**Kick-off: double flyer armature winding machine**

Makers of small DC motors are asking us for a machine that winds two coils of an armature at once, so that one operator can keep a motor line supplied. We expect to sell 40 a year.

**The work**
- Lead armature: twelve slots with 2.6 mm openings, core 70 mm diameter by 60 mm long, shaft 10 mm by 215 mm. The end away from the commutator has a centre hole. The twelve commutator risers are slotted.
- Related armatures with shafts from 8 to 10 mm must be possible after a change of tooling.
- Enamelled copper wire, 0.5 to 1.1 mm, from standing 20 kg spools. Tension adjustable up to 40 N.
- At least 1,300 flyer turns a minute, and 50 armatures an hour at 20 turns a coil.
- Leads must finish in the riser slots without handwork between coils.

**The place**
- Floor space 3.2 by 1.7 m, and nothing above 2.1 m, even with covers open.
- At most 850 kg with wire. Customers must be able to roll it across a level floor without a forklift.
- Standing operator; armature between 1.0 and 1.3 m above the floor.
- 220 V, 50 Hz single phase from a 16 A socket; shop air at 0.5 to 0.7 MPa.

**Safety**
- No flyer may turn while a hand can reach it, and guards stay shut until the flyers stand.
- A powered guard may press with no more than 75 N.
- The armature stays gripped if air or power fails.

**Money and means**
Works cost should stay below €32,000. We are a small builder of special machines. Tooling money for the whole product is €8,000, and two fitters build each machine.

**Design reasoning**

**What the wire asks for**

I start with the wire, because it loads everything else. One turn round the coil takes about 202 mm of wire. At 40 N the mean torque on a flyer is 40 × 0.202 / 2π = 1.3 N m, so 2.6 N m for both. The worst moment is when the wire pulls square to the arm at the rim of its last wheel, 138 mm out: 5.5 N m each, 11 N m together.

A 1,000 W servo gives 4.77 N m at 2,000 rpm. Through an 18:24 belt with 5% loss that becomes 6.0 N m at 1,500 rpm, and three times the torque for short peaks. One motor therefore covers both flyers.

The flyers must turn in opposite directions. Two servos could do this electronically, but they cost a second motor and drive, and each flyer would need its own home position. I use one servo under the table and two cross shafts joined by a pair of 40-tooth, module 2 gears running in oil. The shafts lie 40 mm either side of the flyer axis, so both heads take the same belt. One home switch serves both flyers, and they stay in phase through a power cut.

**Two motions on one spindle**

Each flyer must back away 30 mm for loading, and must also shift up to 8 mm while winding to spread the turns. Sliding the whole head would drag its belt sideways: 38 mm over 380 mm between pulleys is nearly 6°, far too much for a toothed belt. So the head stands still and a quill slides inside it. The hollow spindle runs through a splined sleeve that carries the pulley, and at least 66 mm of spline stays engaged.

A 40 mm air cylinder moves the quill. On its rod side it pulls 572 N at 0.5 MPa. The cylinder rides on a carriage driven by a ball screw. Since the two carriages always move as mirror images, one 400 W servo turns a right-hand and a left-hand screw through a link shaft.

The spindle is 42CrMo4 with an 8 mm bore for the wire. Its two 6005 bearings stand 167 mm apart, and the middle of the flyer overhangs the front one by 49 mm. The quill is hardened C45 in a honed iron sleeve.

The head housing needs walls of 12 to 14 mm and bearing bores in line. Milled from solid, each would start as a steel block of about 146 kg. I choose grey iron castings, 80 a year, and machine all the bores in one set-up. This is where I would spend the tooling money.

**A form that stands still inside a turning flyer**

The wire slides down polished forms into the slots. A form sits on the spindle's nose, yet must not turn. If only the core held it, bearing drag would twist it whenever it backed away. So a 44-tooth pulley fixed to the quill drives a small shaft in the flyer, 14 teeth at each end, and a second belt returns to 44 teeth on the form's hub. The ratios cancel and the form keeps its angle. It floats 15 mm on two pins against a spring, so the 8 mm laying stroke leaves 7 mm spare. Forms are O1 tool steel, hardened, ground, polished and hard-chromed where the wire runs.

At speed the flyer arm is loaded more by its own mass than by the wire. Beyond its seat, 0.19 kg circles at 0.11 m: 0.19 × 157² × 0.11 ≈ 515 N, and the tip wheel adds about 100 N. Together they bend the 8 × 22 mm root with some 51 N m, or about 80 MPa. If the seat's walls gave no support, the section at the first bolt hole would see nearly 90 N m, or about 140 MPa. Laser-cut C45 yields at about 340 MPa, so it carries that once; fatigue from the starts and the wire's pull has to be worked out before release. A steel counterweight reaches forward opposite the arm, so that it also cancels the rocking couple. The flyer's body is milled aluminium.

**Holding, turning and finishing the armature**

If both wires pull the same way at the core's rim, they twist the armature with 2 × 40 × 0.035 = 2.8 N m. An air-closed chuck would let go when the air fails, so a spring shuts the collet and air only opens it. A 187 N/mm die spring pressed 10 mm gives 1,870 N. On an 8° cone, with friction of 0.12 to 0.15, that holds 4.2 to 4.7 N m on a 10 mm shaft and 3.4 to 3.8 N m on 8 mm. Opening takes 2,244 N, and the 80 mm cylinder gives 2,513 N at 0.5 MPa.

A 400 W servo indexes through 3:1 and gives 3.6 N m. I limit it to 3.1 N m in its drive, above the wires' 2.8 N m and below the collet's weakest grip, 3.4 N m. A sprung dog in the left form finds the first slot, and the servo counts from there.

The shaft must come out 69 mm to clear the commutator shields. The tailstock opens 81 mm by a hand lever and a toggle that locks past centre. An air tailstock would need another valve and would lose its hold with the air.

Between coils, a sliding shield with two fingers presses the leads into the risers. At the end, two grippers shear the wire and keep the supply ends. A 1.1 mm wire needs about 0.95 mm² × 200 MPa = 190 N, and each 32 mm cylinder pulls 345 N.

For tension, felt alone would vary with dirt and wear. I let it only wipe the wire, and put a 2 N m hysteresis brake on a wheel where the wire runs at 43 mm radius: 46 N. An air-loaded dancer takes up slack.

**Keeping hands out, and the roof down**

The cabinet is welded square tube under a 20 mm machined steel plate. The guard is sawn aluminium profile with polycarbonate panes, which needs no tooling beyond drill jigs. A front hood standing upright when open would reach about 2.15 m, so its gas struts stop it after 54°, at about 1.85 m.

Two air-driven shutters close the 400 mm loading gap. Their 16 mm cylinders would push 100 N at 0.5 MPa and pull up to 121 N at 0.7 MPa, so each has two regulators, which hold the closing force to 70 N and the opening force to 69 N. The indexer's cover is printed in PA12, as 40 a year would never repay a mould.

Motors, bearings, cylinders, ball screws, linear guides, most pulleys and most controls are bought.

**Building it**

The fitters level the cabinet and table, then hang the gear case, cross shafts and winding servo below. Laying slides follow, then heads, belts, flyers and forms. The indexer and tailstock are set against a sample armature. Electrics and air come next, then guards, then the tensioners that stand out at both ends, and last the cabinet doors and remaining cables.

**Check against the brief**

- **Speed:** met by calculation, 1,500 rpm against 1,300, with 6.0 N m for the wires' mean 2.6 N m.
- **Output:** to be tested. Six pairs of coils at 20 turns take only 4.8 s of winding at full speed; starts, indexing and loading decide the rest. I estimate 60 an hour.
- **Wire and tension:** the wire's passage is met, as the narrowest eyelet is 3 mm and the thickest wire 1.1 mm. The brake's 46 N covers the 40 N asked for, but whether the wire grips its wheel at that pull is to be tested, as is steady low tension on 0.5 mm wire. The brake's heat, 40 N × 5.05 m/s ≈ 200 W while winding, has to be checked against its rating.
- **Leads in the risers:** to be tested.
- **Shafts of 8 to 10 mm:** met by calculation, with a collet for each size: even 8 mm is held with 3.4 N m against the wires' 2.8 N m. Forms and shields change with the armature.
- **Space:** met in operation, about 2.8 by 1.5 m of the 3.2 by 1.7 m, and 1.85 m high of 2.1 m with the hood open. The rear service doors need room beyond the 1.7 m when they swing out. Whether the 1.7 m must hold then too is a question for the buyer.
- **Mass and moving:** met by estimate, 720 kg with two spools against 850 kg. Four castors carry 250 kg each.
- **Armature height:** met, 1,165 mm, within 1.0 to 1.3 m.
- **Supplies:** air is met by calculation at 0.5 MPa, except for the collet's release, which is to be tested: seal friction and the cylinder's return spring could use up its small reserve. Mains current is to be tested: 2,000 W is 9 A at full power factor, but servo drives draw more than that, and their fuse is 10 A. Before release their current over a cycle must be worked out, and a choke or larger fuse added if needed.
- **Shutter force:** met by calculation, 70 N when closing and 69 N when opening against 75 N. As 0.025 MPa too much on the closing side would use up the reserve, the force has to be measured on each machine. Unregulated, the opening side would pull 86 N at 0.5 MPa and 121 N at 0.7 MPa. Its own regulator is set to 0.4 MPa: 173 mm² × 0.4 MPa = 69 N.
- **Grip without air or power:** met by the spring and toggle, as neither needs air or power for that grip.
- **No access to turning flyers:** missed. Shut shutters leave 4 mm between them and switches prove them closed, but about 250 mm of each 5 mm sheet is unsupported and the flyer passes 8 mm behind. As a cantilever 400 mm high it bends that far under 3 × 2,300 MPa × 4,170 mm⁴ × 8 mm / (250 mm)³ ≈ 15 N at its edge. Before release each shutter needs a stiffener and must pass a push test.
- **Guards shut until standstill:** missed at the shutters, which have no lock and are held only by their air. For the doors and hood it is to be tested that the flyers stop within the 0.5 s allowed, and it is missed in a power cut, because the magnetic locks let go while the flyers may still coast. Before release, shutters, doors and hood all need locks that a spring holds shut and only power opens, freed by a signal that the flyers stand; the safety relay must have room for them. The model still lacks these locks and the shutters' stiffeners.
- **Cost:** not costed. Works cost, with the two fitters' hours, must be worked out against €32,000, and tooling against €8,000. The shared servos, sawn profile and bought pulleys serve it.

The collet's release, with only 12% force in hand at the lowest air pressure, is still to be tested: if friction uses that up, the cylinder needs a larger bore. I accept monthly greasing of splines and quills.

design.py (build123d, millimetres) builds the pieces and their assembly, and ends with product, the parts list, where each made piece names the folder of its shop programs. Its other words: bodies: what moves as one, the first standing still; joins: how the copies of a body hold; joints: a tree, each at 0 in the pose drawn; stops: copies that meet at the end of a range; loops: pins that close a linkage; couples: gears, screws, belts and cables; followers: pushed along until they touch; springs: their two ends; cables: drawn only; order: each copy with the way it comes from, and how far; show: about six seconds of the product at work; beside: lies by the product; carries: the load of its use; yearly: how many are made in a year; spec: the ratings, loads, sizes and flows of such a product; drives: what moves each axis; tools: tool points with their payload; harnesses: wires and cables with their ends, holds and runs, cut to length. Part 1 of 9:

FILE: design.py
"""Double flyer armature winding machine. The service side faces -y, the operator stands at +y; the flyers turn about x."""
import functools
import math
from contextlib import contextmanager

from build123d import *


# ======================================================================================================================
# Sizes
# ======================================================================================================================
# Cabinet and table
WIDTH, DEPTH = 1300, 850
BASE_Z, CABINET_TOP, TABLE_T = 140, 860, 20
TABLE_Z = CABINET_TOP + TABLE_T
SKIN_T, SKIN_RETURN = 2, 40
LEG, TUBE, TUBE_WALL, PAD_T = 80, 50, 4, 12  # the frame under the skins
FRAME_X, FRAME_Y = WIDTH / 2 - SKIN_T, DEPTH / 2 - SKIN_T
LEG_X, LEG_Y = FRAME_X - LEG / 2, FRAME_Y - LEG / 2
BEARER_X, STAY, STAY_Y = 290, 30, -105
LACING, LACING_L, LACING_PITCH, LACING_Y, LACING_Z = (25, 3), 210, 12, -5, 776  # punched bars under the table that cables and hoses are tied to
CASTOR_X, CASTOR_PLATE, CASTOR_STEM = 505, 100, 16
CASTOR_Y = FRAME_Y - TUBE - CASTOR_PLATE / 2
FLOOR_Z = BASE_Z + PAD_T
TABLE_BOLTS = [(x, s * (FRAME_Y - TUBE - 25)) for x in (-410, 0, 410) for s in (-1, 1)]
DOOR_Z, DOOR_T, DOOR_DEEP, DOOR_GAP = 505, 1.5, 18, 3
WIDE_DOOR, SMALL_DOOR, MULLION = (561.5, 584), (482, 528), 110
DOOR_PIVOT, LATCH_IN, LATCH_AXIS = (10, 9), 50, -20
PIVOT_LUG, SEAL_W, SEAL_T, SEAL_SQUEEZE = (20, 10), 13, 2, 0.5
STRAP_L, STRAP_ON_DOOR, STRAP_ON_RAIL = 260, (40, 400), (90, BASE_Z + 32)  # earth straps; their studs from the hinged edge and from the ground
VENT, FAN_AT, OUTLET_FILTER_AT = 125, (-250, -285), (-250, 60)  # in the floor
HEAD_HOLE, SHUTTER_HOLE, INDEX_HOLE, LAYING_HOLE = (390, 5), (548, 15), (125, -20), (-140, -165)  # for hoses and cables
LIFTING_HOLES = [(s * 470, y) for s in (1, -1) for y in (-290, 55)]  # M12 for eye bolts
TABLE_GLANDS = {  # places, hole, and each bundle's way through it: x, y, diameter
    "Laying": ([LAYING_HOLE], 50, [(-14, 2, 7.2), (-1, 5, 5.2), (11, -6, 7.2), (12, 10, 5.2), (-8, -16, 3.7)]),
    "Index": ([INDEX_HOLE], 50, [(14, 4, 12), (-1, -3, 12), (-8, 13, 12), (-16, -8, 7), (7, -16, 3.5)]),
    "Right head": ([HEAD_HOLE], 30, [(0, 4, 12), (3, -9, 3.5)]),
    "Left head": ([(-HEAD_HOLE[0], HEAD_HOLE[1])], 30, [(0, 4, 12)]),
    "Shutter": ([SHUTTER_HOLE, (-SHUTTER_HOLE[0], SHUTTER_HOLE[1])], 30, [(0, 4, 12), (0, -9, 4.9)]),
}

# Guard
P, SLOT_MOUTH, SLOT_LIP, SLOT_FLOOR, SLOT_WIDE = 30, 8.2, 2.2, 9, 16.5  # slot B8
GUARD_TOP, SIDE_RAIL_Z, FRONT_TOP = 1670, 1020, 1320
GUARD_H = GUARD_TOP - TABLE_Z
POST_X, POST_Y, MID_Y = (WIDTH - P) / 2, (DEPTH - P) / 2, -45
BAY_X, BAY_OUT, GATE_X = 200, 80, 215
BAY_Y = -POST_Y - BAY_OUT
REAR_SPAN, BAY_SPAN, FRONT_SPAN = POST_X - BAY_X - P, 2 * BAY_X - P, POST_X - GATE_X - P
SIDE_SPAN, ROOF_SPAN, FULL_SPAN = 2 * POST_Y - P, POST_Y + MID_Y - P, 2 * POST_X - P
SLOPE, SLOPE_RUN = 34, POST_Y - MID_Y - P
SLOPE_TAN, SLOPE_COS = math.tan(math.radians(SLOPE)), math.cos(math.radians(SLOPE))
PANE_T, PANE_IN, GLAZING_T = 8, 8, 5
SASH, SASH_T, SASH_PORT, SASH_CORE, SASH_H = 35, 20, 14, 22, GUARD_H - 2 * P - 6
SIDE_SASH_W, BAY_SASH_W = REAR_SPAN - 7, BAY_SPAN - 7
HINGE, HINGE_REACH, HINGE_PITCH, HINGE_T, HINGE_SPREAD = 50, 17, 30, 5, 530
HANDLE_PITCH = 96
HOOD_PIVOT, HOOD_L, HOOD_W, HOOD_OPEN = 57, 510, FULL_SPAN - 14, 54
HOOD_HINGES, HOOD_HANDLE_X = (-550, -275, 0, 275, 550), 345
STRUT_X, STRUT_FOOT, STRUT_HEAD, STRUT_DROP = 594, 180, 380, 46
SHUTTER_STROKE, SHUTTER_ROD_Y, SHUTTER_ROD_Z, SHUTTER_Y = 200, 383, (930, 1270), 373
SHUTTER_X, SHUTTER_Z, HOLDER_X, SLIDER_X = (202, 600), (888, 1288), (240, 605), (460, 585)
SHUTTER_RAM, SHUTTER_LUG_X = (345, 354, FRONT_TOP - P / 2), 280
SHUTTER_SWITCH_AT, SHUTTER_MAGNET_Z = (252, 359), 914
APRON, WIRE_PORT = (392, 112), 60

# Flyer heads: stations along the flyer axis count from the middle of the machine
AXIS_Y, AXIS_Z = 220, 1165
HEAD_X, HEAD_L, HEAD_W, HEAD_TOP, HEAD_CHAMFER, HEAD_WALL = 325, 225, 260, 62, 38, 14
HEAD_END = HEAD_X + HEAD_L
SOLE_X, SOLE_T = 293, 29.5  # plate 30, ground on both faces
SOLE_Z = TABLE_Z + SOLE_T - AXIS_Z
HEAD_BOLTS = [(x, y) for x in (HEAD_X + 18, HEAD_END - 18) for y in (-105, 105)]
SOLE_BOLTS = [(SOLE_X + 15, y) for y in (-85, 85)]
HEAD_DOWELS = [(HEAD_X + 47, -108), (HEAD_END - 105, 108)]
WINDOW, WINDOW_Z = (190, 200), -87
QUILL_X, QUILL_L, QUILL_D, QUILL_STROKE = 286, 179, 66, 30
QUILL_END = QUILL_X + QUILL_L
SLEEVE_D, SLEEVE_L, SLEEVE_PCD = 78, 100, 89
YOKE_T, RAM_Z = 18, -165
CARRIAGE_X, CARRIAGE_L, LAY_Z, LAY_STROKE, LAY_LEAD = 360, 80, SOLE_Z + 25, 8, 5
RAIL_X, RAIL_L, RAIL_Y, RAIL_Z = 350, 100, 46, SOLE_Z - 2
SUPPORT_X, SCREW_END_X = 296, 275
DRIVE_SLEEVE_X, DRIVE_SLEEVE_L = 506, 80
SPLINE_MODULE, SPLINE_TEETH, SPLINE_ANGLE, SPLINE_PLAY, SPLINE_BORE = 1.25, 16, 25, 0.08, 18.6
COLLAR_X = DRIVE_SLEEVE_X + DRIVE_SLEEVE_L + LAY_STROKE
SPINDLE_X, SPINDLE_D, SPINDLE_END = 165, 25, COLLAR_X + 12
FLYER_X, FLYER_L, FLYER_T, FLYER_TAIL, FLYER_CHAMFER = 243, 56, 50, 72, 2
WEIGHT_REACH, WEIGHT_H, WEIGHT_T, WEIGHT_Z, WEIGHT_BOLT_X = 155, 24, 20, 9, 17
EXIT_WHEEL, ELBOW_WHEEL, TIP_WHEEL = (0, 19), (-36, 100), (-189, 120)  # from the middle of the flyer
ARM_BOLTS = [(-3, 100), (14, 100)]
SUN_TEETH, SUN_FACE, PLANET_TEETH, PLANET_R, SUN_PCD = 44, 13, 14, 50, 56  # two 102XL belts a flyer keep the form still
FORM_HUB_X, FORM_PLATE_X, FORM_BACK = 145, 130, 115
FORM_PIN_Z, FORM_PIN_L, FORM_STOP_Z, FORM_BUSH = 24, 80, 45, (12, 21, 57)  # linear bushings LM12LUU
DOG_W, DOG_T, DOG_IN, DOG_HEAD, DOG_ROOM = 4, 5, 1, (60, 66, 8), 86  # the stop dog, counted from the armature's axis
CHEEK_BOLTS, SIDE_PLATE_T, SIDE_ROUND = [(-20, -30), (-20, 30)], 8, 6

# Winding drive under the table
GEAR_MODULE, GEAR_TEETH, GEAR_PLAY, MAIN_TEETH, MOTOR_TEETH = 2, 40, 0.08, 24, 18
SHAFT_Y = GEAR_MODULE * GEAR_TEETH / 2
SHAFT_Z, SPINDLE_IDLER, SPINDLE_IDLER_ARM = -378, (-17, -170), 248  # 390L belts, each pressed 18 inward by its idler
SHAFT_DROP = CABINET_TOP - AXIS_Z - SHAFT_Z
PILLOW_X, PILLOW_H = 480, 36.5
PACKER_H = SHAFT_DROP - PILLOW_H
CASE_X, CASE_ROOM_X, CASE_ROOM_Y, CASE_SUMP, CASE_WALL, CASE_FLANGE, OIL_LEVEL = 40, (-30, 17), 88, 47, 9, (17, 16), -26
MOTOR_X, MOTOR_DROP = 103, 109.1  # 165L belt
HANGER_W, HANGER_T, HANGER_FOOT, HANGER_SLOTS = 150, 15, 30, (-45, 45)
HANGER_TOP, HANGER_NECK = SHAFT_DROP + MOTOR_DROP, 124
GUARD_T, GUARD_FLANGE, MOTOR_GUARD_BOLT = 1.5, 18, 14
PULLEY_GUARD, MOTOR_GUARD, SPINDLE_GUARD = (120, 120, 46), (88, 45, 188), (146, 37, 328)  # across, deep, long
PULLEY_GUARD_AT, SPINDLE_GUARD_AT, MOTOR_GUARD_Z = (HEAD_END + 19, 31), (11, -117), 56
LAY_MOTOR, LAY_TEETH = (-215, -18, AXIS_Z + LAY_Z + 40), 20  # 230XL belt

# Indexer
BED_Y, BED_L, BED_W, BED_H, DOVETAIL = -390, 410, 110, 55, (80, 15)
BED_BOLTS, BED_DOWELS = [(x, y) for x in (-18, 18) for y in (40, 205, 370)], [(0, 20), (0, BED_L - 20)]
SADDLE_Y, SADDLE_L, SADDLE_W, SADDLE_TOP = -330, 350, 150, 990
FEED_Z, FEED_PITCH = 963, 2
CHEEK_Y, CHEEK_T, CHEEK_W, CHEEK_TOP = (-215, -5), 20, SADDLE_W, 70
INDEX_TEETH, INDEX_DROP, INDEX_IDLER, INDEX_IDLER_ARM = (54, 18), 136.2, (-32, -88), 125  # 182XL belt, pressed 7 inward by its idler
INDEX_TAIL, INDEX_NOSE = -245, 125
SHIELD_RAM_X, SMALL_BORE, SMALL_STROKE, RELEASE_STROKE = 53, 32, 10, 3
SHIELD_Y, SHIELD_D, SHIELD_FLANGE, INNER_SHIELD_L, OUTER_SHIELD_L = 30, 38, 8, 149, 128
GRIPPER_Y, GRIPPER_SEAT, GRIPPER_L, GRIPPER_BORE, GRIPPER_FLANGE = 150, 155, 115, 10, 6
HOOK_HEAD, KNIFE_H, KNIFE_FROM = 14, 2.5, 4.5
FINGER_R, FINGER_L, FINGER_W, SHIELD_WINDOW = 16.1, 4, 6, 11
TOWER_BOLTS = [(x, y) for x in (-35, 35) for y in (8, 40)]
CORE_D, CORE_L, SLOTS, SLOT_GAP, ARMATURE_SHAFT, COMMUTATOR_Y = 70, 60, 12, 2.6, (10, 95, 310), (140, 158, 163)  # a four-pole sample
COIL_AT, COIL_T, COIL_L = 15, 4, CORE_L + 11

# Tailstock, tray, console and pendant
BEAM_W, BEAM_Y, BEAM_T, BEAM_BOLTS = 70, 80, 30, [(x, y) for x in (-20, 20) for y in (110, 400)]
BEAM_DOWELS = [(0, 110), (0, 385)]
UPRIGHT_Y, UPRIGHT_L, UPRIGHT_Z, LOCK_BRIDGE_T = 705, 80, (835, 1085), 25
TAIL_ROD_Z, ROD_BLOCK_Y = (930, 972), 335
SLIDE_Y, SLIDE_L, SLIDE_Z, SLIDE_TONGUE, TAIL_TRAVEL = 400, 220, (915, 1055), (40, 25), 81
LEVER_AT, CRANK, LINK, PAST_CENTRE, LEVER_RISE, LEVER_SWING = (745, 985), 62, 110, 3, 47, 93
LOCK_AT, GUSSET = (-27, 645), (45, 55)
TRAY_W, TRAY_L, TRAY_Z, TRAY_BOLT_X = 530, 235, 845, (-180, 0, 180)
CONSOLE_X, CONSOLE_W, CONSOLE_L, CONSOLE_Z, CONSOLE_H, CONSOLE_TILT = -368, 196, 108, 822, 74, 15
POLE_AT, POLE_D, POLE_Z, POLE_CLAMP_Z = (-690, POST_Y), 38, 1130, (1170, 1290)
ARM_Z, ARM_L, ARM_T, SWIVEL_H, ARM_SWING = 1735, 215, 38, 60, 22
PENDANT, SCREEN = (338, 90, 248), (250, 192)

# Tensioners: places on the plate count from the brake wheel, outward and up
BRAKE_X, BRAKE_Z, BOOM_Y, BOOM_Z, BOOM_D, BOOM_BOLT = 1225, 1008, 207, 870, 25, 28
IDLER_AT, GUIDE_AT, FELT_AT, EYE_AT, OUTLET_AT = (-83, -68), (2, -85), (87, -92), (-10, -176), (-225, 88)
WIPER_SLEEVE_D = 16  # the wire turns on it between the felts
PLATE_EDGE, BOOM_CLAMP = -112, (78, 54)
OUTLET_BOLTS = [(-102, 88), (-86, 88)]
DANCER_X, DANCER_Y, DANCER_Z, ENTRY_X = 930, 238, 950, 680
MAGNET_WIRE = {"d": 1, "finish": "copper"}
WIRE_PULL = 50
TUB_D, TUB_H, TUB_AWAY, TUB_AT = 340, 500, 300, [(1070, 30), (-1165, -30)]

# Standards: pitch, clearance hole, cap head, key; button head; parallel keys (width, height, depth in the shaft)
METRIC = {3: (0.5, 3.4, 5.5, 2.5), 4: (0.7, 4.5, 7, 3), 5: (0.8, 5.5, 8.5, 4), 6: (1, 6.6, 10, 5), 8: (1.25, 9, 13, 6), 10: (1.5, 11, 16, 8), 12: (1.75, 13.5, 18, 10)}
BUTTON = {4: (7.6, 2.2, 2.5), 5: (9.5, 2.75, 3), 6: (10.5, 3.3, 4), 8: (14, 4.4, 5)}
KEYS = {12: (4, 4, 2.5), 14: (5, 5, 3), 22: (6, 6, 3.5), 25: (8, 7, 4), 35: (10, 6, 3.7)}  # on the hollow 35, the low form of DIN 6885-3
BEARINGS = {"688": (8, 10.6, 16, 5), "6003": (17, 22.8, 35, 10), "6005": (25, 32, 47, 12), "6007": (35, 43.6, 62, 14)}
BELTS = {"XL": (5.08, 0.51, 1.3, 9.5), "L": (9.525, 0.76, 1.8, 19)}  # pitch, pitch less outside diameter, back, width
GROOVES = {"XL": (1.32, 1.65, 25), "L": (3.05, 2.67, 20)}  # ISO 5294: width of the floor, depth, lean of a flank
DOWEL_TIGHT, DOWEL_SLIP = 7.98, 8.02  # holes for dowels 8 m6
SEAT, JOURNAL, SLIP = -0.015, 0.01, -0.02  # on the diameter: bearing seat M7, shaft k5 under a bearing, shaft under a hub

BLUE, GREY, WHITE, BLACK, RED, PRIMER = "#0b46b0 paint", "#b9bab8 paint", "#ecece8 paint", "#1c1c1e paint", "#d23a2a paint", "#3a2420 paint"
ANODISED, DARK, BLACK_PLASTIC, GREY_PLASTIC = "#d9dadb paint", "blackened steel", "black plastic", "#8d9094 plastic"
S235, DC01, C45, CRMO, O1 = "mild steel S235", "steel DC01", "steel C45", "alloy steel 42CrMo4", "tool steel O1"
AL, EXTRUSION, IRON = "aluminium 6061-T6", "aluminium 6063-T6", "cast iron"

# ======================================================================================================================
# Features: each works on the BuildPart that is open
# ======================================================================================================================
X, Y, Z, O = Vector(1, 0, 0), Vector(0, 1, 0), Vector(0, 0, 1), Vector(0, 0, 0)
ADD, CUT, KEEP = Mode.ADD, Mode.SUBTRACT, Mode.INTERSECT
SIDES = (1, -1)


def spot(at=O, z=Z, x=None):
    """The place at a point, with its z along one way and its x along another."""
    return Location(Plane(Vector(at), x_dir=x if x is not None else (Y if abs(z.X) > 0.9 else X), z_dir=z))


def polar(r, degrees):
    return r * math.cos(math.radians(degrees)), r * math.sin(math.radians(degrees))


def circle_of(d, count, start=0):
    return [polar(d / 2, start + 360 * k / count) for k in range(count)]


def corners(a, b):
    return [(s * a / 2, t * b / 2) for s in SIDES for t in SIDES]


def on_x(x, points):
    return [(x, y, z) for y, z in points]


def on_y(y, points):
    return [(x, y, z) for x, z in points]


def on_z(z, points):
    return [(x, y, z) for x, y in points]


def shifted(points, du, dv=0):
    return [(u + du, v + dv) for u, v in points]


def outline(points):
    """A sketch through (u, v), or (u, v, radius) where the corner is rounded."""
    with BuildSketch(mode=Mode.PRIVATE) as sketch:
        Polygon(*[p[:2] for p in points], align=None)
        for u, v, r in (p for p in points if len(p) > 2 and p[2]):
            fillet(sketch.vertices().sort_by_distance((u, v, 0))[0], r)
    return sketch.sketch


def prism(way, points, start, end, mode=ADD):
    """Extrudes an outline: (y, z) along X, (x, z) along Y, (x, y) along Z."""
    plane = Plane.YZ if way is X else Plane.XZ if way is Y else Plane.XY
    extrude(Pos(way * start) * plane.location * outline(points), end - start, dir=way, mode=mode)


def rounded(u0, u1, v0, v1, r):
    return [(u0, v0, r), (u1, v0, r), (u1, v1, r), (u0, v1, r)]


def centred(a, b, r=0):
    return rounded(-a / 2, a / 2, -b / 2, b / 2, r)


def block(x0, x1, y0, y1, z0, z1, mode=ADD):
    with Locations(((x0 + x1) / 2, (y0 + y1) / 2, (z0 + z1) / 2)):
        Box(abs(x1 - x0), abs(y1 - y0), abs(z1 - z0), mode=mode)


def rods(points, way, d, length, mode=ADD):
    with Locations(*[spot(p, way) for p in points]):
        Cylinder(d / 2, length, align=(Align.CENTER, Align.CENTER, Align.MIN), mode=mode)


def holes(points, way, d, depth):
    rods(points, way, d, depth, CUT)


def screw_holes(points, way, m, depth, sunk=0):
    """Clearance holes for metric screws, counterbored if sunk."""
    holes(points, way, METRIC[m][1], depth)
    if sunk:
        holes(points, way, math.ceil(METRIC[m][2] + 1), sunk)


def oval(a, b, way, d, length, mode=ADD):
    """A round-ended bar or slot between two centres."""
    a, b = Vector(a), Vector(b)
    with BuildSketch(Plane((a + b) / 2, x_dir=b - a, z_dir=way), mode=Mode.PRIVATE) as sketch:
        SlotCenterToCenter((b - a).length, d)
    extrude(sketch.sketch, length, dir=way, mode=mode)


def spun(points, way=Z, at=O, mode=ADD):
    """Revolves (radius, station) about a way."""
    revolve(spot(at, way) * Plane.XZ.location * outline(points), Axis(at, way), mode=mode)


def turned(start, steps, way=Z, at=O, mode=ADD):
    """A stepped shaft or bore from a station: (diameter, up to this station), ..."""
    points, here = [(0, start)], start
    for d, to in steps:
        points += [(d / 2, here), (d / 2, to)]
        here = to
    spun(points + [(0, here)], way, at, mode)


def stepped_shaft(start, steps, way=Z, at=O):
    """As turned(), with chamfers on the outer edges: 0.5, or the third size of a step."""
    points, here, sizes = [(0, start)], start, [0, *(step[0] for step in steps), 0]
    for before, (d, to, *lead), after in zip(sizes, steps, sizes[2:]):
        a, b = (min(lead[0], (d - other) / 2) if lead and d > other + 1 else 0.5 * (d > other + 1.9) for other in (before, after))
        points += [(d / 2 - a, here), (d / 2, here + a), (d / 2, to - b), (d / 2 - b, to)]
        here = to
    spun([*dict.fromkeys((round(r, 4), z) for r, z in points), (0, here)], way, at)


def stepped_bore(start, steps, way=Z, at=O, leads=(0.5, 0.5)):
    """As turned(), cut with a lead-in at its first and its last mouth."""
    turned(start, steps, way, at, CUT)
    for d, here, lead in ((steps[0][0], start, leads[0]), (*steps[-1], -leads[1])):
        if lead:
            spun([(0, here), (d / 2 + abs(lead), here), (d / 2, here + lead), (0, here + lead)], way, at, CUT)


def hexagon(flats, z0, z1, mode=ADD):
    prism(Z, circle_of(flats / math.cos(math.pi / 6), 6), z0, z1, mode)


def key_seat(d, middle, along, out, length, mode=CUT):
    """The seat of a DIN 6885 A key in a shaft, or with ADD the key itself."""
    wide, high, deep = KEYS[d]
    floor, half = Vector(middle) + out * (d / 2 - deep), along * ((length - wide) / 2)
    oval(floor - half, floor + half, out, wide, high, mode)


def keyed_bore(d, z0, z1):
    """A bore along z with its DIN 6885 keyway toward +x."""
    stepped_bore(z0, [(d, z1)])
    block(0, keyway_top(d), -KEYS[d][0] / 2, KEYS[d][0] / 2, z0, z1, CUT)


def keyway_top(d):
    _, high, deep = KEYS[d]
    return d / 2 + high - deep + 0.3


def involute_teeth(module, teeth, angle, play, z0, z1, shift=0, tip_r=None, root_r=None, phase=0, mode=ADD):
    """A toothed rim along z. play: how much thinner a tooth is cut; phase: where one stands, in pitches from +x."""
    pitch_r, lean = module * teeth / 2, math.radians(angle)
    root_r, tip_r = root_r or pitch_r + (shift - 1.25) * module, tip_r or pitch_r + (shift + 1) * module
    half = (module * (math.pi / 2 + 2 * shift * math.tan(lean)) - play) / (2 * pitch_r) + math.tan(lean) - lean

    def flank(r):
        roll = math.acos(min(pitch_r * math.cos(lean) / r, 1))
        return polar(r, math.degrees(half - math.tan(roll) + roll))
    upper = [flank(r) for r in (root_r - 0.1, (root_r + tip_r) / 2, tip_r)]
    lower, foot = [(u, -v) for u, v in upper], (root_r - module, 0)
    with BuildSketch(mode=Mode.PRIVATE) as tooth:
        with BuildLine():
            ThreePointArc(*lower)
            ThreePointArc(lower[2], (tip_r, 0), upper[2])
            ThreePointArc(*reversed(upper))
            Polyline(upper[0], foot, lower[0])
        make_face()
    with BuildSketch(Plane.XY.offset(z0), mode=Mode.PRIVATE) as sketch:
        Circle(root_r)
        with PolarLocations(0, teeth, phase * 360 / teeth):
            add(tooth.sketch)
    extrude(sketch.sketch, z1 - z0, mode=mode)


def pulley_r(kind, teeth):
    return (BELTS[kind][0] * teeth / math.pi - BELTS[kind][1]) / 2


def pulley_groove(kind, teeth):
    """The outline of the groove toward +x, carried on past the rim."""
    (floor, deep, lean), r = GROOVES[kind], pulley_r(kind, teeth)
    mouth = floor / 2 + (deep + 0.5) * math.tan(math.radians(lean))
    return [(r - deep, -floor / 2), (r + 0.5, -mouth), (r + 0.5, mouth), (r - deep, floor / 2)]


def pulley_teeth(kind, teeth, z0, z1):
    """The toothed rim of a timing pulley along z."""
    with BuildSketch(Plane.XY.offset(z0), mode=Mode.PRIVATE) as sketch:
        Circle(pulley_r(kind, teeth))
        with PolarLocations(0, teeth):
            Polygon(*pulley_groove(kind, teeth), align=None, mode=CUT)
    extrude(sketch.sketch, z1 - z0)


def pulley_face(kind):
    return math.ceil(BELTS[kind][3] + 1)


def thread(male, d, points, way, length, pitch=None):
    return [{"male": male, "d": d, "pitch": pitch or METRIC[d][0], "from": list(Vector(p)), "to": list(Vector(p) + way * length)} for p in points]


tapped, threaded = functools.partial(thread, False), functools.partial(thread, True)

# ======================================================================================================================
# The parts list, and the fitter who places each copy in the order of assembly
# ======================================================================================================================
PIECES, SHAPES, PLACES = {}, {}, {}
BODIES, JOINS, JOINTS, STOPS, LOOPS, COUPLES, FOLLOWERS, SPRINGS, DRIVES, ORDER = {"frame": []}, [], [], [], [], [], [], [], [], []
BENCHES = [ORDER]


def listed(name, entry, maker):
    PIECES[name], SHAPES[name], PLACES[name] = entry, maker, []
    return name


def title(maker):
    return maker if isinstance(maker, str) else maker.__name__[len("make_"):].replace("_", " ").capitalize()


def made(material, finish, **more):
    def enter(maker):
        listed(title(maker), {"folder": maker.__name__[len("make_"):], "material": material, "finish": finish, **more}, maker)
        return maker
    return enter


def bought(what, finish, grams, **more):
    def enter(maker):
        listed(title(maker), {"bought": what, "finish": finish, "grams": grams, **more}, maker)
        return maker
    return enter


def standard(name, what, maker, *sizes, **more):
    return name if name in PIECES else listed(name, {"bought": what, **more}, functools.partial(maker, *sizes))


def copies(name):
    piece = SHAPES[name]()
    return [place * piece for place in PLACES[name]]


def join(how, first, *others):
    JOINS.extend([first, other, how] for other in others)


def numbers(vector):
    return [round(v, 6) + 0 for v in vector]


class Fitter:
    """Places copies on one body, in the coordinates of one module."""

    def __init__(self, frame=Location(), body="frame"):
        self.frame, self.body = frame, body

    def on(self, body):
        return Fitter(self.frame, body)

    def within(self, place):
        return Fitter(self.frame * place, self.body)

    def point(self, at):
        return numbers((self.frame * Pos(Vector(at))).position)

    def way(self, way):
        return numbers((self.frame * Pos(Vector(way))).position - self.frame.position)

    def place(self, piece, at=O):
        name = title(piece)
        PLACES[name].append(self.frame * (at if isinstance(at, Location) else Pos(Vector(at))))
        BODIES.setdefault(self.body, []).append(copy := f"{name}-{len(PLACES[name])}")
        return copy

    def step(self, names, way=None, travel=60, **more):
        if isinstance(way, list):
            more["path"] = [self.way(move) for move in way]
        elif way is not None:
            more.update({"from": self.way(way), "travel": travel})
        BENCHES[-1].append({"put": list(names), **more})
        return names

    def put(self, piece, at=O, way=None, travel=60, **more):
        return self.step([self.place(piece, at)], way, travel, **more)[0]

    def each(self, piece, places, way, travel=60):
        return self.step([self.place(piece, at) for at in places], way, travel)

    def unit(self, fixed, moving, at, way, travel=60, body=None):
        """The two parts of a bought unit, the second on the body that it moves with."""
        return self.step([self.place(fixed, at), self.on(body or self.body).place(moving, at)], way, travel)

    def screws(self, piece, points, way, *onward):
        """Screws that bear at the points, with their shanks along the way; onward: the moves that lead from their holes into the open."""
        clear = float(piece.rpartition("x")[2]) + 12 * piece.startswith("Shoulder") + 2
        return self.each(piece, [spot(p, -way) for p in points], [way * -clear, *onward] if onward else -way, clear)

    def bearing(self, number, at, along, way, inner, travel=30):
        """A ball bearing that reaches from a point along a way, its inner ring on another body."""
        rings = [standard(f"Bearing {number} {ring} ring", f"BEARING {number}", bearing_ring, number, ring) for ring in ("outer", "inner")]
        return self.unit(*rings, spot(at, along), way, travel, inner)

    def key(self, d, middle, along, out, length):
        wide, high, deep = KEYS[d]
        piece = standard(f"Key {wide}x{high}x{length}", f"parallel key DIN 6885 A {wide}x{high}x{length}", parallel_key, d, length, finish="steel", material=C45)
        return self.put(piece, spot(Vector(middle) + out * (d / 2 - deep), out, along), out, high)

    def joint(self, name, kind, moves, at, axis, span=None, **more):
        JOINTS.append({"name": name, "type": kind, "on": self.body, "moves": moves, "at": self.point(at), "axis": self.way(axis), **({"range": list(span)} if span else {}), **more})

    @contextmanager
    def aside(self, name, way, travel=60):
        """What is put inside is built on the bench first, then fitted as one."""
        BENCHES.append([])
        yield
        steps = BENCHES.pop()
        BENCHES[-1].append({"group": name, "steps": steps})
        self.step(["@" + name], way, travel)


def stop(joint, at, *between):
    STOPS.append({"joint": joint, "at": at, "between": list(between)})


def couple(follows, drive, between, **how):
    COUPLES.append({"follows": follows, "drive": drive, "between": list(between), **how})


def drive(joint, by, rated, peak, speed, **more):
    DRIVES.append({"joint": joint, "by": list(by), "rated": rated, "peak": peak, "speed": speed, "brake": False, **more})


def air_drive(joint, cylinder, bore, rod, span, speed, supply=(0.5, 0.7)):
    """A cylinder on its rod side, at 5 bar and 7 bar at most unless it is regulated, which stops on its own caps."""
    area = math.pi * (bore ** 2 - rod ** 2) / 4
    drive(joint, cylinder, round(supply[0] * area), round(supply[1] * area), speed)
    for end in span:
        stop(joint, end, *cylinder)


HANDS = {1: "right", -1: "left"}
machine = Fitter()


def both(joint, value):
    return {f"{side} {joint}": value for side in HANDS.values()}


# ======================================================================================================================
# Standard parts and families
# ======================================================================================================================
def cap_screw(m, length):
    with BuildPart() as part:
        head = METRIC[m][2] / 2
        spun([(0, -length), (m / 2 - 0.4, -length), (m / 2, 0.4 - length), (m / 2, 0), (head, 0), (head, 0.9 * m), (head - 0.09 * m, m), (0, m)])
        hexagon(METRIC[m][3], 0.45 * m, m, CUT)
    return part.part


def button_screw(m, length):
    head, high, flats = BUTTON[m]
    with BuildPart() as part:
        spun([(0, -length), (m / 2, -length), (m / 2, 0), (head / 2, 0), (head / 2, 0.15 * high), (0.45 * head, 0.4 * high), (0.35 * head, 0.75 * high), (0.23 * head, high), (0, high)])
        hexagon(flats, 0.4 * high, high, CUT)
    return part.part


def set_screw(m, length):
    with BuildPart() as part:
        spun([(0, -length), (m / 2 - 0.5, -length), (m / 2, 0.5 - length), (m / 2, 0), (0, 0)])
        hexagon(m / 2, -m / 2, 0, CUT)
    return part.part


def shoulder_screw(d, length):
    """The head bears at z = 0; the thread, a size under the shoulder, is as long as the shoulder is thick."""
    with BuildPart() as part:
        turned(-length - d, [(d - 2, -length), (d - 0.04, 0), (1.5 * d, 0.65 * d)])
        hexagon(d / 2, 0.25 * d, 0.65 * d, CUT)
    return part.part


def hex_nut(m, flats, high):
    with BuildPart() as part:
        hexagon(flats, 0, high)
        spun([(m / 2, 0), (flats / 2, 0), (0.6 * flats, 0.08 * flats), (0.6 * flats, high - 0.08 * flats), (flats / 2, high), (m / 2, high)], mode=KEEP)
    return part.part


def ring(bore, outside, length):
    with BuildPart() as part:
        rods([O], Z, outside, length)
        if bore:
            holes([O], Z, bore, length)
    return part.part


def bearing_ring(number, which):
    bore, between, outside, width = BEARINGS[number]
    return ring(bore, between, width) if which == "inner" else ring(between + 0.2, outside, width)


def parallel_key(d, length):
    wide, high, _ = KEYS[d]
    with BuildPart() as part:
        oval(X * (wide - length) / 2, X * (length - wide) / 2, Z, wide, high)
    return part.part


def cap(m, length):
    return standard(f"Cap screw M{m}x{length}", f"ISO4762 M{m}x{length}", cap_screw, m, length)


def button(m, length):
    return standard(f"Button screw M{m}x{length}", f"ISO7380 M{m}x{length}", button_screw, m, length)


def black_button(m, length):
    return standard(f"Black button screw M{m}x{length}", f"ISO7380 M{m}x{length}", button_screw, m, length, finish=DARK)


def grub(m, length):
    return standard(f"Set screw M{m}x{length}", f"ISO4026 M{m}x{length}", set_screw, m, length)


def shoulder(d, length):
    return standard(f"Shoulder screw {d}x{length}", f"shoulder screw {d} x {length}, M{d - 2}", shoulder_screw, d, length,
                    finish=DARK, material=CRMO, threads=threaded(d - 2, [(0, 0, -length)], -Z, d))


FLANGE_HEADS = {8: (13, 18, 8), 10: (15, 22, 9)}  # flats, flange, height


def flange_screw(m, length):
    flats, flange, high = FLANGE_HEADS[m]
    with BuildPart() as part:
        spun([(0, -length), (m / 2, -length), (m / 2, 0), (flange / 2, 0), (flange / 2, 1.2), (flats / 2 - 1, 2.8), (0, 2.8)])
        hexagon(flats, 1, high)
    return part.part


def flanged(m, length):
    """For slots, which its flange bridges."""
    return standard(f"Flange screw M{m}x{length}", f"hexagon flange screw DIN 6921 M{m}x{length}", flange_screw, m, length,
                    finish="zinc steel", material=C45, threads=threaded(m, [O], -Z, length))


def plate(points, thick, drilled=()):
    """A flat piece on z = 0; drilled: (diameter, places), ..."""
    with BuildPart() as part:
        prism(Z, points, 0, thick)
        for d, places in drilled:
            holes(on_z(0, places), Z, d, thick)
    return part.part


def square_tube(size, wall, length, tapped_at=()):
    """Along z; tapped_at: (x, z) of M6 holes in its -y wall."""
    with BuildPart() as part:
        prism(Z, centred(size, size, 2 * wall), 0, length)
        prism(Z, centred(size - 2 * wall, size - 2 * wall, wall), 0, length, CUT)
        if tapped_at:
            holes(on_y(-size / 2, tapped_at), Y, 6, wall)
    return part.part


def timing_pulley(kind, teeth, bore, hub, nose, flanges, set_screw_at, flag):
    """Along z: a hub (diameter, length), whose nose bears on a bearing's inner ring, then the teeth; the set screw lies opposite the keyway."""
    start, end, r = hub[1], hub[1] + pulley_face(kind) + 2, pulley_r(kind, teeth)
    with BuildPart() as part:
        turned(0, [(nose, 1), hub] if nose else [hub])
        pulley_teeth(kind, teeth, start, end)
        if flanges:
            rods([Z * start, Z * (end - 1)], Z, round(2 * r + 5), 1)
        if bore in KEYS:
            keyed_bore(bore, 0, end)
        else:
            holes([O], Z, bore, end)
        if set_screw_at:
            holes([Z * set_screw_at[1]], -X, set_screw_at[0], r + 1)
        if flag:
            holes([(0, -flag, start)], Z, 4, end)
    return part.part


def stock_pulley(name, kind, teeth, bore, hub, material=C45, nose=0, flanges=False, set_screw_at=None, flag=0):
    """A catalogue pulley, ordered finish-bored. set_screw_at: thread and station; flag: the radius of an M4 hole through its web."""
    words = [f"timing pulley ISO 5294, {teeth} {kind} for a belt {BELTS[kind][3]} wide", f"bore {bore}" + " keyed" * (bore in KEYS), *["flanged"] * flanges]
    threads = tapped(4, [(0, -flag, hub[1])], Z, pulley_face(kind) + 2) if flag else []
    if set_screw_at:
        threads += tapped(set_screw_at[0], [(-bore / 2, 0, set_screw_at[1])], -X, round(pulley_r(kind, teeth) - bore / 2, 1))
    return standard(name, ", ".join(words), timing_pulley, kind, teeth, bore, hub, nose, flanges, set_screw_at, flag,
                    finish="aluminium" if material == AL else DARK, material=material, **({"threads": threads} if threads else {}))


def hat_guard(wide, deep, long, bolts_at=0, shut=0):
    """Folded sheet along y: two flanges on z = 0, each with a hole for M5, and the web above them. shut: the end that a tab of the web closes."""
    t, half, end = GUARD_T, wide / 2, long / 2
    outer, inner = [(half + GUARD_FLANGE, t), (half, t, t), (half, deep, 2 * t)], [(half - t, deep - t, t), (half - t, 0, 2 * t), (half + GUARD_FLANGE, 0)]
    prism(Y, outer + [(-p[0], *p[1:]) for p in outer[::-1] + inner[::-1]] + inner, *(s * (end - 2 * t * (s == shut)) for s in (-1, 1)))
    if shut:
        tab = [(0, deep), (end, deep, 2 * t), (end, t), (end - t, t), (end - t, deep - t, t), (0, deep - t)]
        prism(X, [(shut * p[0], *p[1:]) for p in tab], 2 * t - half, half - 2 * t)
    screw_holes(on_z(0, guard_bolts(wide, bolts_at)), Z, 5, t)


def guard_bolts(wide, along=0):
    return [(s * (wide / 2 + GUARD_FLANGE - 8), along) for s in SIDES]


def fit_guard(fitter, piece, size, at, path, bolts_at=0, cheek=None):
    """cheek: the piece that is welded into its open end."""
    if cheek:
        with fitter.aside(f"{title(piece).lower()} {len(PLACES[title(piece)]) + 1}", path):
            join("weld", fitter.put(piece, at), fitter.within(at).put(cheek, spot(Y * -size[2] / 2, Y, -X), -Y, 10))
    else:
        fitter.put(piece, at, path)
    fitter.screws(button(5, 10), [(at * Pos(p)).position for p in on_z(GUARD_T, guard_bolts(size[0], bolts_at))], -at.z_axis.direction, *path)


def dowel(d, length):
    return standard(f"Dowel {d}x{length}", f"ISO2338 {d}x{length}", ring, 0, d, length)


IDLERS = {"XL": (24, 7, 20, 6, 25), "L": (30, 9, 31, 8, 40)}  # roller, its near and far side, screw, arm


def idler_hub(kind):
    """About the roller's axis, its arm on z = 0; swinging the arm about its screw takes up the belt."""
    d, near, far, m, arm = IDLERS[kind]
    with BuildPart() as part:
        oval(O, X * arm, Z, d - 4, near - 1)
        turned(0, [(d - 6, near + 3), (d - 4, far - 3), (d - 6, far)])
        screw_holes([X * arm], Z, m, near)
    return part.part


def idler_roller(kind):
    d, near, far, *_ = IDLERS[kind]
    with BuildPart() as part:
        stepped_shaft(near, [(d, far)])
        turned(near, [(d - 5.9, near + 3), (d - 4, far - 3), (d - 5.9, far)], mode=CUT)
    return part.part


def idler_pivot(kind, roller, angle):
    return shifted([roller], *polar(IDLERS[kind][4], angle))


def fit_idler(fitter, kind, roller, pivot, out):
    d, near, far, m, arm = IDLERS[kind]
    what = f"belt tensioner, roller {d} x {far - near} on ball bearings, on a swing arm {arm}"
    pieces = [standard(f"Idler {part} {d}", what, maker, kind, finish="steel", grams=long * d // 16)
              for part, maker, long in (("hub", idler_hub, far + arm), ("roller", idler_roller, far - near - 2))]
    fitter.unit(*pieces, spot(roller, out, Vector(pivot) - Vector(roller)), out, 40)
    fitter.screws(cap(m, 20), [Vector(pivot) + out * (near - 1)], -out)


def headings_round(wheels):
    """Of the taut spans from each wheel to the next. wheels: (centre, radius), the radius negative where the way round is clockwise."""
    return [math.degrees(math.atan2(b[1] - a[1], b[0] - a[0]) + math.asin((first - second) / math.dist(a, b))) for (a, first), (b, second) in zip(wheels, wheels[1:])]


def timing_belt(kind, teeth, far, idler=None):
    """The belt's back, its middle on z = 0: anticlockwise round a pulley at the origin, past the idler that presses on it, and round the far pulley."""
    back, wide = BELTS[kind][2:]
    r0, r1 = (pulley_r(kind, z) + 0.02 for z in teeth)
    wheels = [((0, 0), r0), *([(idler, -IDLERS[kind][0] / 2 - back)] if idler else []), (far, r1)]
    going = headings_round(wheels + wheels[:1])
    with BuildPart() as part:
        with BuildSketch():
            for more, mode in ((back, ADD), (0, CUT)):
                arcs = [[Vector(centre) + Vector(polar(r + more, a + share * ((b - a) % math.copysign(360, r)) - 90)) for share in (0, 0.5, 1)]
                        for (centre, r), a, b in zip(wheels, going[-1:] + going, going)]
                with BuildLine():
                    for arc, following in zip(arcs, arcs[1:] + arcs):
                        ThreePointArc(*arc)
                        Line(arc[2], following[0])
                make_face(mode=mode)
        extrude(amount=wide / 2, both=True)
    return part.part


def fit_hub(fitter, piece, at, way, bore, set_at, screw, travel=60):
    """Slides a pulley or gear on, and runs its set screw onto the shaft."""
    name = fitter.put(piece, at, way, travel)
    fitter.within(at).each(grub(*screw), [spot((-bore / 2 - screw[1], 0, set_at), -X)], -X, 35)
    return name


SERVOS = {60: (110, 70, 5.5, 50, 3, 14, 30, 7), 130: (150, 145, 9, 110, 6, 22, 55, 12)}  # length, circle, hole, spigot, its height, shaft, its length, flange


def servo_sockets(size):
    """Power, encoder."""
    return [(0, size / 2 + 13, z - SERVOS[size][0]) for z in (48, 14)]


def servo_case(size):
    """Flange face on z = 0, the body below it, the sockets toward +y: servo 60 and servo 130."""
    length, circle, hole, spigot, high, shaft, _, flange = SERVOS[size]
    with BuildPart() as part:
        prism(Z, centred(size, size, 4), 25 - length, 0)
        holes(on_z(-length, circle_of(circle + 2 * hole, 4, 45)), Z, 4 * hole, length - flange)
        turned(-length, [(0.8 * size, 0), (spigot, high)])
        for _, y, z in servo_sockets(size):
            block(-11, 11, 0, y, z - 11, z + 11)
        holes(on_z(0, circle_of(circle, 4, 45)), -Z, hole, flange)
        holes([(0, 0, high)], -Z, shaft + 0.1, 50 + high)
    return part.part


def servo_shaft(size):
    d, length = SERVOS[size][5:7]
    with BuildPart() as part:
        turned(-50, [(d, length)])
        key_seat(d, (0, 0, 0.62 * length), Z, X, 0.6 * length, ADD)
    return part.part


COMPACT = {32: (45, 34, 5, 12, 6), 40: (52, 38, 6, 12, 8), 80: (96, 72, 8, 20, 12)}  # body, hole square, thread, rod, thread in the rod
COMPACT_TAPPED, AIR_WAY, REED_L, REED_SLOT, REED_SUNK, REED_LEAD = 16, 3, 22, 9, 2.2, (8, 0, -8)


def compact_ports(bore, length):
    return [(COMPACT[bore][0] / 2 + 14, 0, z) for z in (-8, 8 - length)]


def air_passages(ports, bore, middle):
    """From each port through its end cap into the barrel, whose room takes in the station middle."""
    for x, _, z in ports:
        holes([(x, 0, z)], -X, AIR_WAY, x - bore / 2 + AIR_WAY + 1)
        holes([(bore / 2 - AIR_WAY / 2 - 0.5, 0, z)], Z * math.copysign(1, middle - z), AIR_WAY - 0.5, abs(middle - z))


def compact_body(bore, stroke, length):
    """Front face on z = 0, the body below it; each side has two C-slots 4 for switches."""
    size, square, m, rod, _ = COMPACT[bore]
    with BuildSketch(mode=Mode.PRIVATE) as slots:
        with Locations(*[(size / 2 - REED_SUNK, s * REED_SLOT) for s in SIDES]):
            Circle(2)
            Rectangle(4, 3, align=(Align.MIN, Align.CENTER))
    with BuildSketch(mode=Mode.PRIVATE) as section:
        RectangleRounded(size, size, 5)
        with PolarLocations(0, 4):
            add(slots.sketch, mode=CUT)
    extrude(section.sketch, length, dir=-Z)
    turned(-20 - stroke, [(bore, -12), (rod + 0.1, 0)], mode=CUT)
    holes(on_z(0, corners(square, square)), -Z, m, COMPACT_TAPPED)


def compact_barrel(bore, stroke, length):
    """Its two ports lie toward +x."""
    with BuildPart() as part:
        compact_body(bore, stroke, length)
        rods(compact_ports(bore, length), -X, 11, 14)
        air_passages(compact_ports(bore, length), bore, -16)
    return part.part


def compact_bolts(bore):
    return corners(COMPACT[bore][1], COMPACT[bore][1])


def compact_threads(bore):
    return tapped(COMPACT[bore][2], on_z(0, compact_bolts(bore)), -Z, COMPACT_TAPPED)


def compact_piston(bore, stroke, proud):
    """Drawn in, its rod standing proud of the front face."""
    rod, m = COMPACT[bore][3:]
    with BuildPart() as part:
        turned(-20 - stroke, [(bore - 0.1, -12 - stroke), (rod, proud)])
        holes([(0, 0, proud)], -Z, m, 14)
    return part.part


def round_ports(bore, stroke):
    return [(bore / 2 + 16, 0, z) for z in (-10, -stroke - 50)]


def round_barrel(bore, rod, nose, stroke):
    """ISO 6432: the shoulder on z = 0, the threaded nose above it, the ports toward +x."""
    with BuildPart() as part:
        turned(-stroke - 60, [(bore + 7, -stroke - 40), (bore + 2, -20), (bore + 7, 0), (nose, 18)])
        rods(round_ports(bore, stroke), -X, 10, bore / 2 + 16)
        turned(-stroke - 35, [(bore, -25), (rod + 0.1, 18)], mode=CUT)
        air_passages(round_ports(bore, stroke), bore, -30)
    return part.part


def round_piston(bore, rod, left, tip):
    """With so much of its stroke left to go out."""
    with BuildPart() as part:
        turned(-left - 35, [(bore - 0.1, -left - 25), (rod, tip)])
    return part.part


REEDS = {}  # of each cylinder: its switches, where their leads leave them, and what they report


@bought("reed switch 24 V, two-wire, with lead, M8 plug and spring clip for C-slot 4", BLACK_PLASTIC, 1)
def make_reed_switch():
    with BuildPart() as part:
        turned(-REED_L / 2, [(4, REED_L / 2)])
        block(0, REED_SUNK + 0.5, -1.45, 1.45, -REED_L / 2, REED_L / 2)
        block(0, REED_LEAD[0], -1.45, 1.45, REED_LEAD[2] - 3, REED_LEAD[2] + 3)
    return part.part


def band_switch(barrel):
    """About its cylinder's axis."""
    r = barrel / 2
    with BuildPart() as part:
        turned(2, [(barrel + 1, 10)])
        block(r - 0.5, r + 6, -3.5, 3.5, -REED_L / 2, REED_L / 2)
        rods([(r, 0, REED_LEAD[2])], X, 4, REED_LEAD[0])
        holes([Z * -REED_L], Z, barrel, 2 * REED_L)
    return part.part


def fit_reed_switch(fitter, cylinder, bore, short, signal):
    """It senses the piston when that is so far short of right out"""
    name, _, n = cylinder.rpartition("-")
    here, fitted, lead = Fitter(PLACES[name][int(n) - 1], fitter.body), REEDS.setdefault(cylinder, []), Vector(REED_LEAD)
    if bore in COMPACT:
        switch = here.put(make_reed_switch, (COMPACT[bore][0] / 2 - REED_SUNK, SIDES[len(fitted)] * REED_SLOT, -16 - short), -Z, 68 - short)
    else:
        piece = standard(f"Band switch {bore}", f"reed switch 24 V, two-wire, with lead, M8 plug and band clip for cylinder {bore}", band_switch, bore + 2, finish=BLACK_PLASTIC, grams=12)
        switch, lead = here.put(piece, Z * (-33 - short), in_place="wound"), lead + X * (bore / 2 + 1)
    join("clamp", switch, cylinder)
    fitted.append((switch, lead, signal.capitalize()))


SERVO_400 = "AC servo motor 220 V 400 W, 1.27 N m, 3000 rpm, 60 flange"


@bought(SERVO_400, BLACK, 1250)
def make_small_servo_case():
    return servo_case(60)


@bought(SERVO_400, "steel", 100)
def make_small_servo_shaft():
    return servo_shaft(60)


WIRE_WHEEL, WIRE_WHEEL_R = "ceramic wire wheel 40 x 8 on a ball bearing, bore 6", 18.5  # the radius that the wire runs on


@bought(WIRE_WHEEL, "steel", 6)
def make_wire_wheel_hub():
    with BuildPart() as part:
        turned(0, [(12, 3), (15, 7), (12, 10)])
        holes([O], Z, 6.1, 10)
    return part.part


@bought(WIRE_WHEEL, BLACK_PLASTIC, 22)
def make_wire_wheel():
    with BuildPart() as part:
        spun([(6.05, 1), (20, 1), (20, 2.5), (18, 5), (20, 7.5), (20, 9), (6.05, 9)])
        holes([Z * 3], Z, 15, 4)
    return part.part


def fit_wire_wheel(fitter, at, out, way=None):
    fitter.unit(make_wire_wheel_hub, make_wire_wheel, spot(at, out), way or out, 35)
    fitter.screws(button(6, 16), [Vector(at) + out * 10], -out, out * 22)


@bought("self-locking bearing nut GUK M25x1.5, with nylon ring", DARK, 35, threads=tapped(25, [O], Z, 9, 1.5))
def make_bearing_nut():
    with BuildPart() as part:
        spun([(12.5, 0), (16, 0), (19, 1.7), (19, 6), (16, 6), (16, 9, 1), (12.5, 9)])
        with PolarLocations(19, 4):
            Box(4, 5, 20, mode=CUT)
    return part.part


@bought("ceramic wire eyelet 8 x 3", "white plastic", 2, material="alumina")
def make_eyelet():
    with BuildPart() as part:
        spun([(1.5, -7), (4, -7), (4, 0), (5.5, 0), (5.5, 2), (3, 2), (1.5, 0)])
    return part.part


SPACER_TUBE = (25.4, 32)


def bearing_spacer(length):
    """Between the inner rings of two 6005, so that the nut's pull passes the balls by."""
    return ring(*SPACER_TUBE, length)


SWITCH_L, SWITCH_GAP = 50, 1


@bought("inductive proximity switch M8 x 50, 24 V, PNP, with lead", "steel", 22, threads=threaded(8, [O], Z, SWITCH_L - 6, 1))
def make_home_switch():
    with BuildPart() as part:
        turned(0, [(8, SWITCH_L - 6), (6.6, SWITCH_L)])
    return part.part


def fit_home_switch(fitter, flag, back, wall):
    """It looks at a point of the flag; its lock nut bears on a wall so far back from there."""
    fitter.put(make_home_switch, spot(Vector(flag) + back * SWITCH_GAP, back), back, wall)
    fitter.put(standard("Thin nut M8x1", "ISO4035 M8x1", hex_nut, 8, 13, 4), spot(Vector(flag) + back * wall, back), back, SWITCH_L + 3 - wall)


@bought("grease nipple DIN 71412 A, M6", "zinc steel", 3, threads=threaded(6, [O], -Z, 5))
def make_grease_nipple():
    with BuildPart() as part:
        spun([(0, -5), (3, -5), (3, 4), (2.2, 5.5), (3.25, 8), (2, 10.5), (0, 10.5)])
        hexagon(7, 0, 3)
        holes([Z * -5], Z, 2, 16)
    return part.part


# ======================================================================================================================
# Cabinet: a welded tube frame under four skins, six doors, feet, castors and the table
# ======================================================================================================================
LONG_RAIL, END_RAIL, BEARER = 2 * LEG_X - LEG, 2 * LEG_Y - LEG, 2 * (FRAME_Y - TUBE)
SKIN_H = CABINET_TOP - BASE_Z
FRONT_BOLTS = [(x, TRAY_Z) for x in TRAY_BOLT_X] + [(CONSOLE_X + s * 70, CONSOLE_Z + 18) for s in SIDES]
PANEL_Z, PANEL, PANEL_BOLT_Z = DOOR_Z, (1000, 560), (-260, 260)  # the electrical back plate
ISOLATOR_AT, MAINS_AT, AIR_AT, PLUG_AT, GROMMET_AT = (-295, 700), (-295, 215), (325, 785), (442, 792), (282, 690)
GROMMET_HOLE, GROMMET_BORE = 32, 26
START_CABLE, CONSOLE_CABLE, CONSOLE_CABLE_HOLE = (0, 788), (CONSOLE_X + 22, CABINET_TOP - TUBE / 2), 14  # (x, z) in the front skin


@made(S235, BLUE)
def make_leg():
    return square_tube(LEG, TUBE_WALL, SKIN_H - PAD_T)


@made(S235, BLUE, threads=tapped(20, [O], Z, PAD_T, 2.5) + tapped(CASTOR_STEM, [(CASTOR_X - LEG_X, CASTOR_Y - LEG_Y, 0)], Z, PAD_T, 2))
def make_foot_pad():
    """It caps the leg, and reaches inward between the rails to carry the castor."""
    a, r, rail, (x, y) = LEG / 2, 2 * TUBE_WALL, LEG / 2 - TUBE, (CASTOR_X - LEG_X, CASTOR_Y - LEG_Y)
    u, v = x - CASTOR_PLATE / 2, y - CASTOR_PLATE / 2
    return plate([(u, v), (rail, v), (rail, -a), (a, -a, r), (a, a, r), (-a, a, r), (-a, rail), (u, rail)], PAD_T, [(20, [(0, 0)]), (CASTOR_STEM, [(x, y)])])

@made(S235, BLUE)
def make_long_rail():
    return square_tube(TUBE, TUBE_WALL, LONG_RAIL)


@made(S235, BLUE)
def make_apron_rail():
    """The top rail on the operator's side, tapped for the tray and the console, whose cable goes through it."""
    *bolts, cable = [(z - CABINET_TOP + TUBE / 2, x + LONG_RAIL / 2) for x, z in [*FRONT_BOLTS, CONSOLE_CABLE]]
    with BuildPart() as part:
        add(square_tube(TUBE, TUBE_WALL, LONG_RAIL, bolts))
        holes(on_y(-TUBE / 2, [cable]), Y, CONSOLE_CABLE_HOLE, TUBE)
    return part.part


@made(S235, BLUE)
def make_end_rail():
    return square_tube(TUBE, TUBE_WALL, END_RAIL)


@made(S235, BLUE)
def make_table_bearer():
    return square_tube(TUBE, TUBE_WALL, BEARER)


@made(S235, BLUE)
def make_panel_stay():
    foot = FLOOR_Z + SKIN_T
    return square_tube(STAY, 3, CABINET_TOP - TUBE - foot, [(0, PANEL_Z + z - foot) for z in PANEL_BOLT_Z])


@made(S235, BLUE)
def make_table_lug():
    return plate(centred(60, 50), PAD_T, [(12, [(0, 0)])])


@made(S235, BLUE)
def make_lacing_bar():
    return plate(rounded(-LACING[0] / 2, LACING[0] / 2, 0, LACING_L, 0), LACING[1], [(5.5, [(0, y) for y in range(LACING_PITCH, LACING_L, LACING_PITCH)])])


@made(S235, BLUE)
def make_cross_lacing_bar():
    (leg, t), half = LACING, BEARER_X - LACING[0] / 2
    row = [s * x for s in SIDES for x in range(LACING_PITCH // 2, int(half) - leg, LACING_PITCH)]
    with BuildPart() as part:
        prism(X, [(-leg, 0), (0, 0, 2 * t), (0, leg), (-t, leg), (-t, t, t), (-leg, t)], -half, half)
        holes([(x, 9 - leg, 0) for x in row], Z, 5.5, t)
        holes([(x, 0, leg - 9) for x in row], -Y, 5.5, t)
    return part.part


@made(DC01, BLUE)
def make_cabinet_floor():
    with BuildPart() as part:
        prism(Z, centred(2 * (FRAME_X - TUBE), BEARER), 0, SKIN_T)
        with Locations(*corners(2 * LEG_X, 2 * LEG_Y)):
            Box(LEG + 2, LEG + 2, 10, mode=CUT)
        with Locations(FAN_AT, OUTLET_FILTER_AT):
            Box(VENT, VENT, 10, mode=CUT)
        holes(on_z(0, corners(2 * CASTOR_X, 2 * CASTOR_Y)), Z, CASTOR_STEM + 2, SKIN_T)
    return part.part
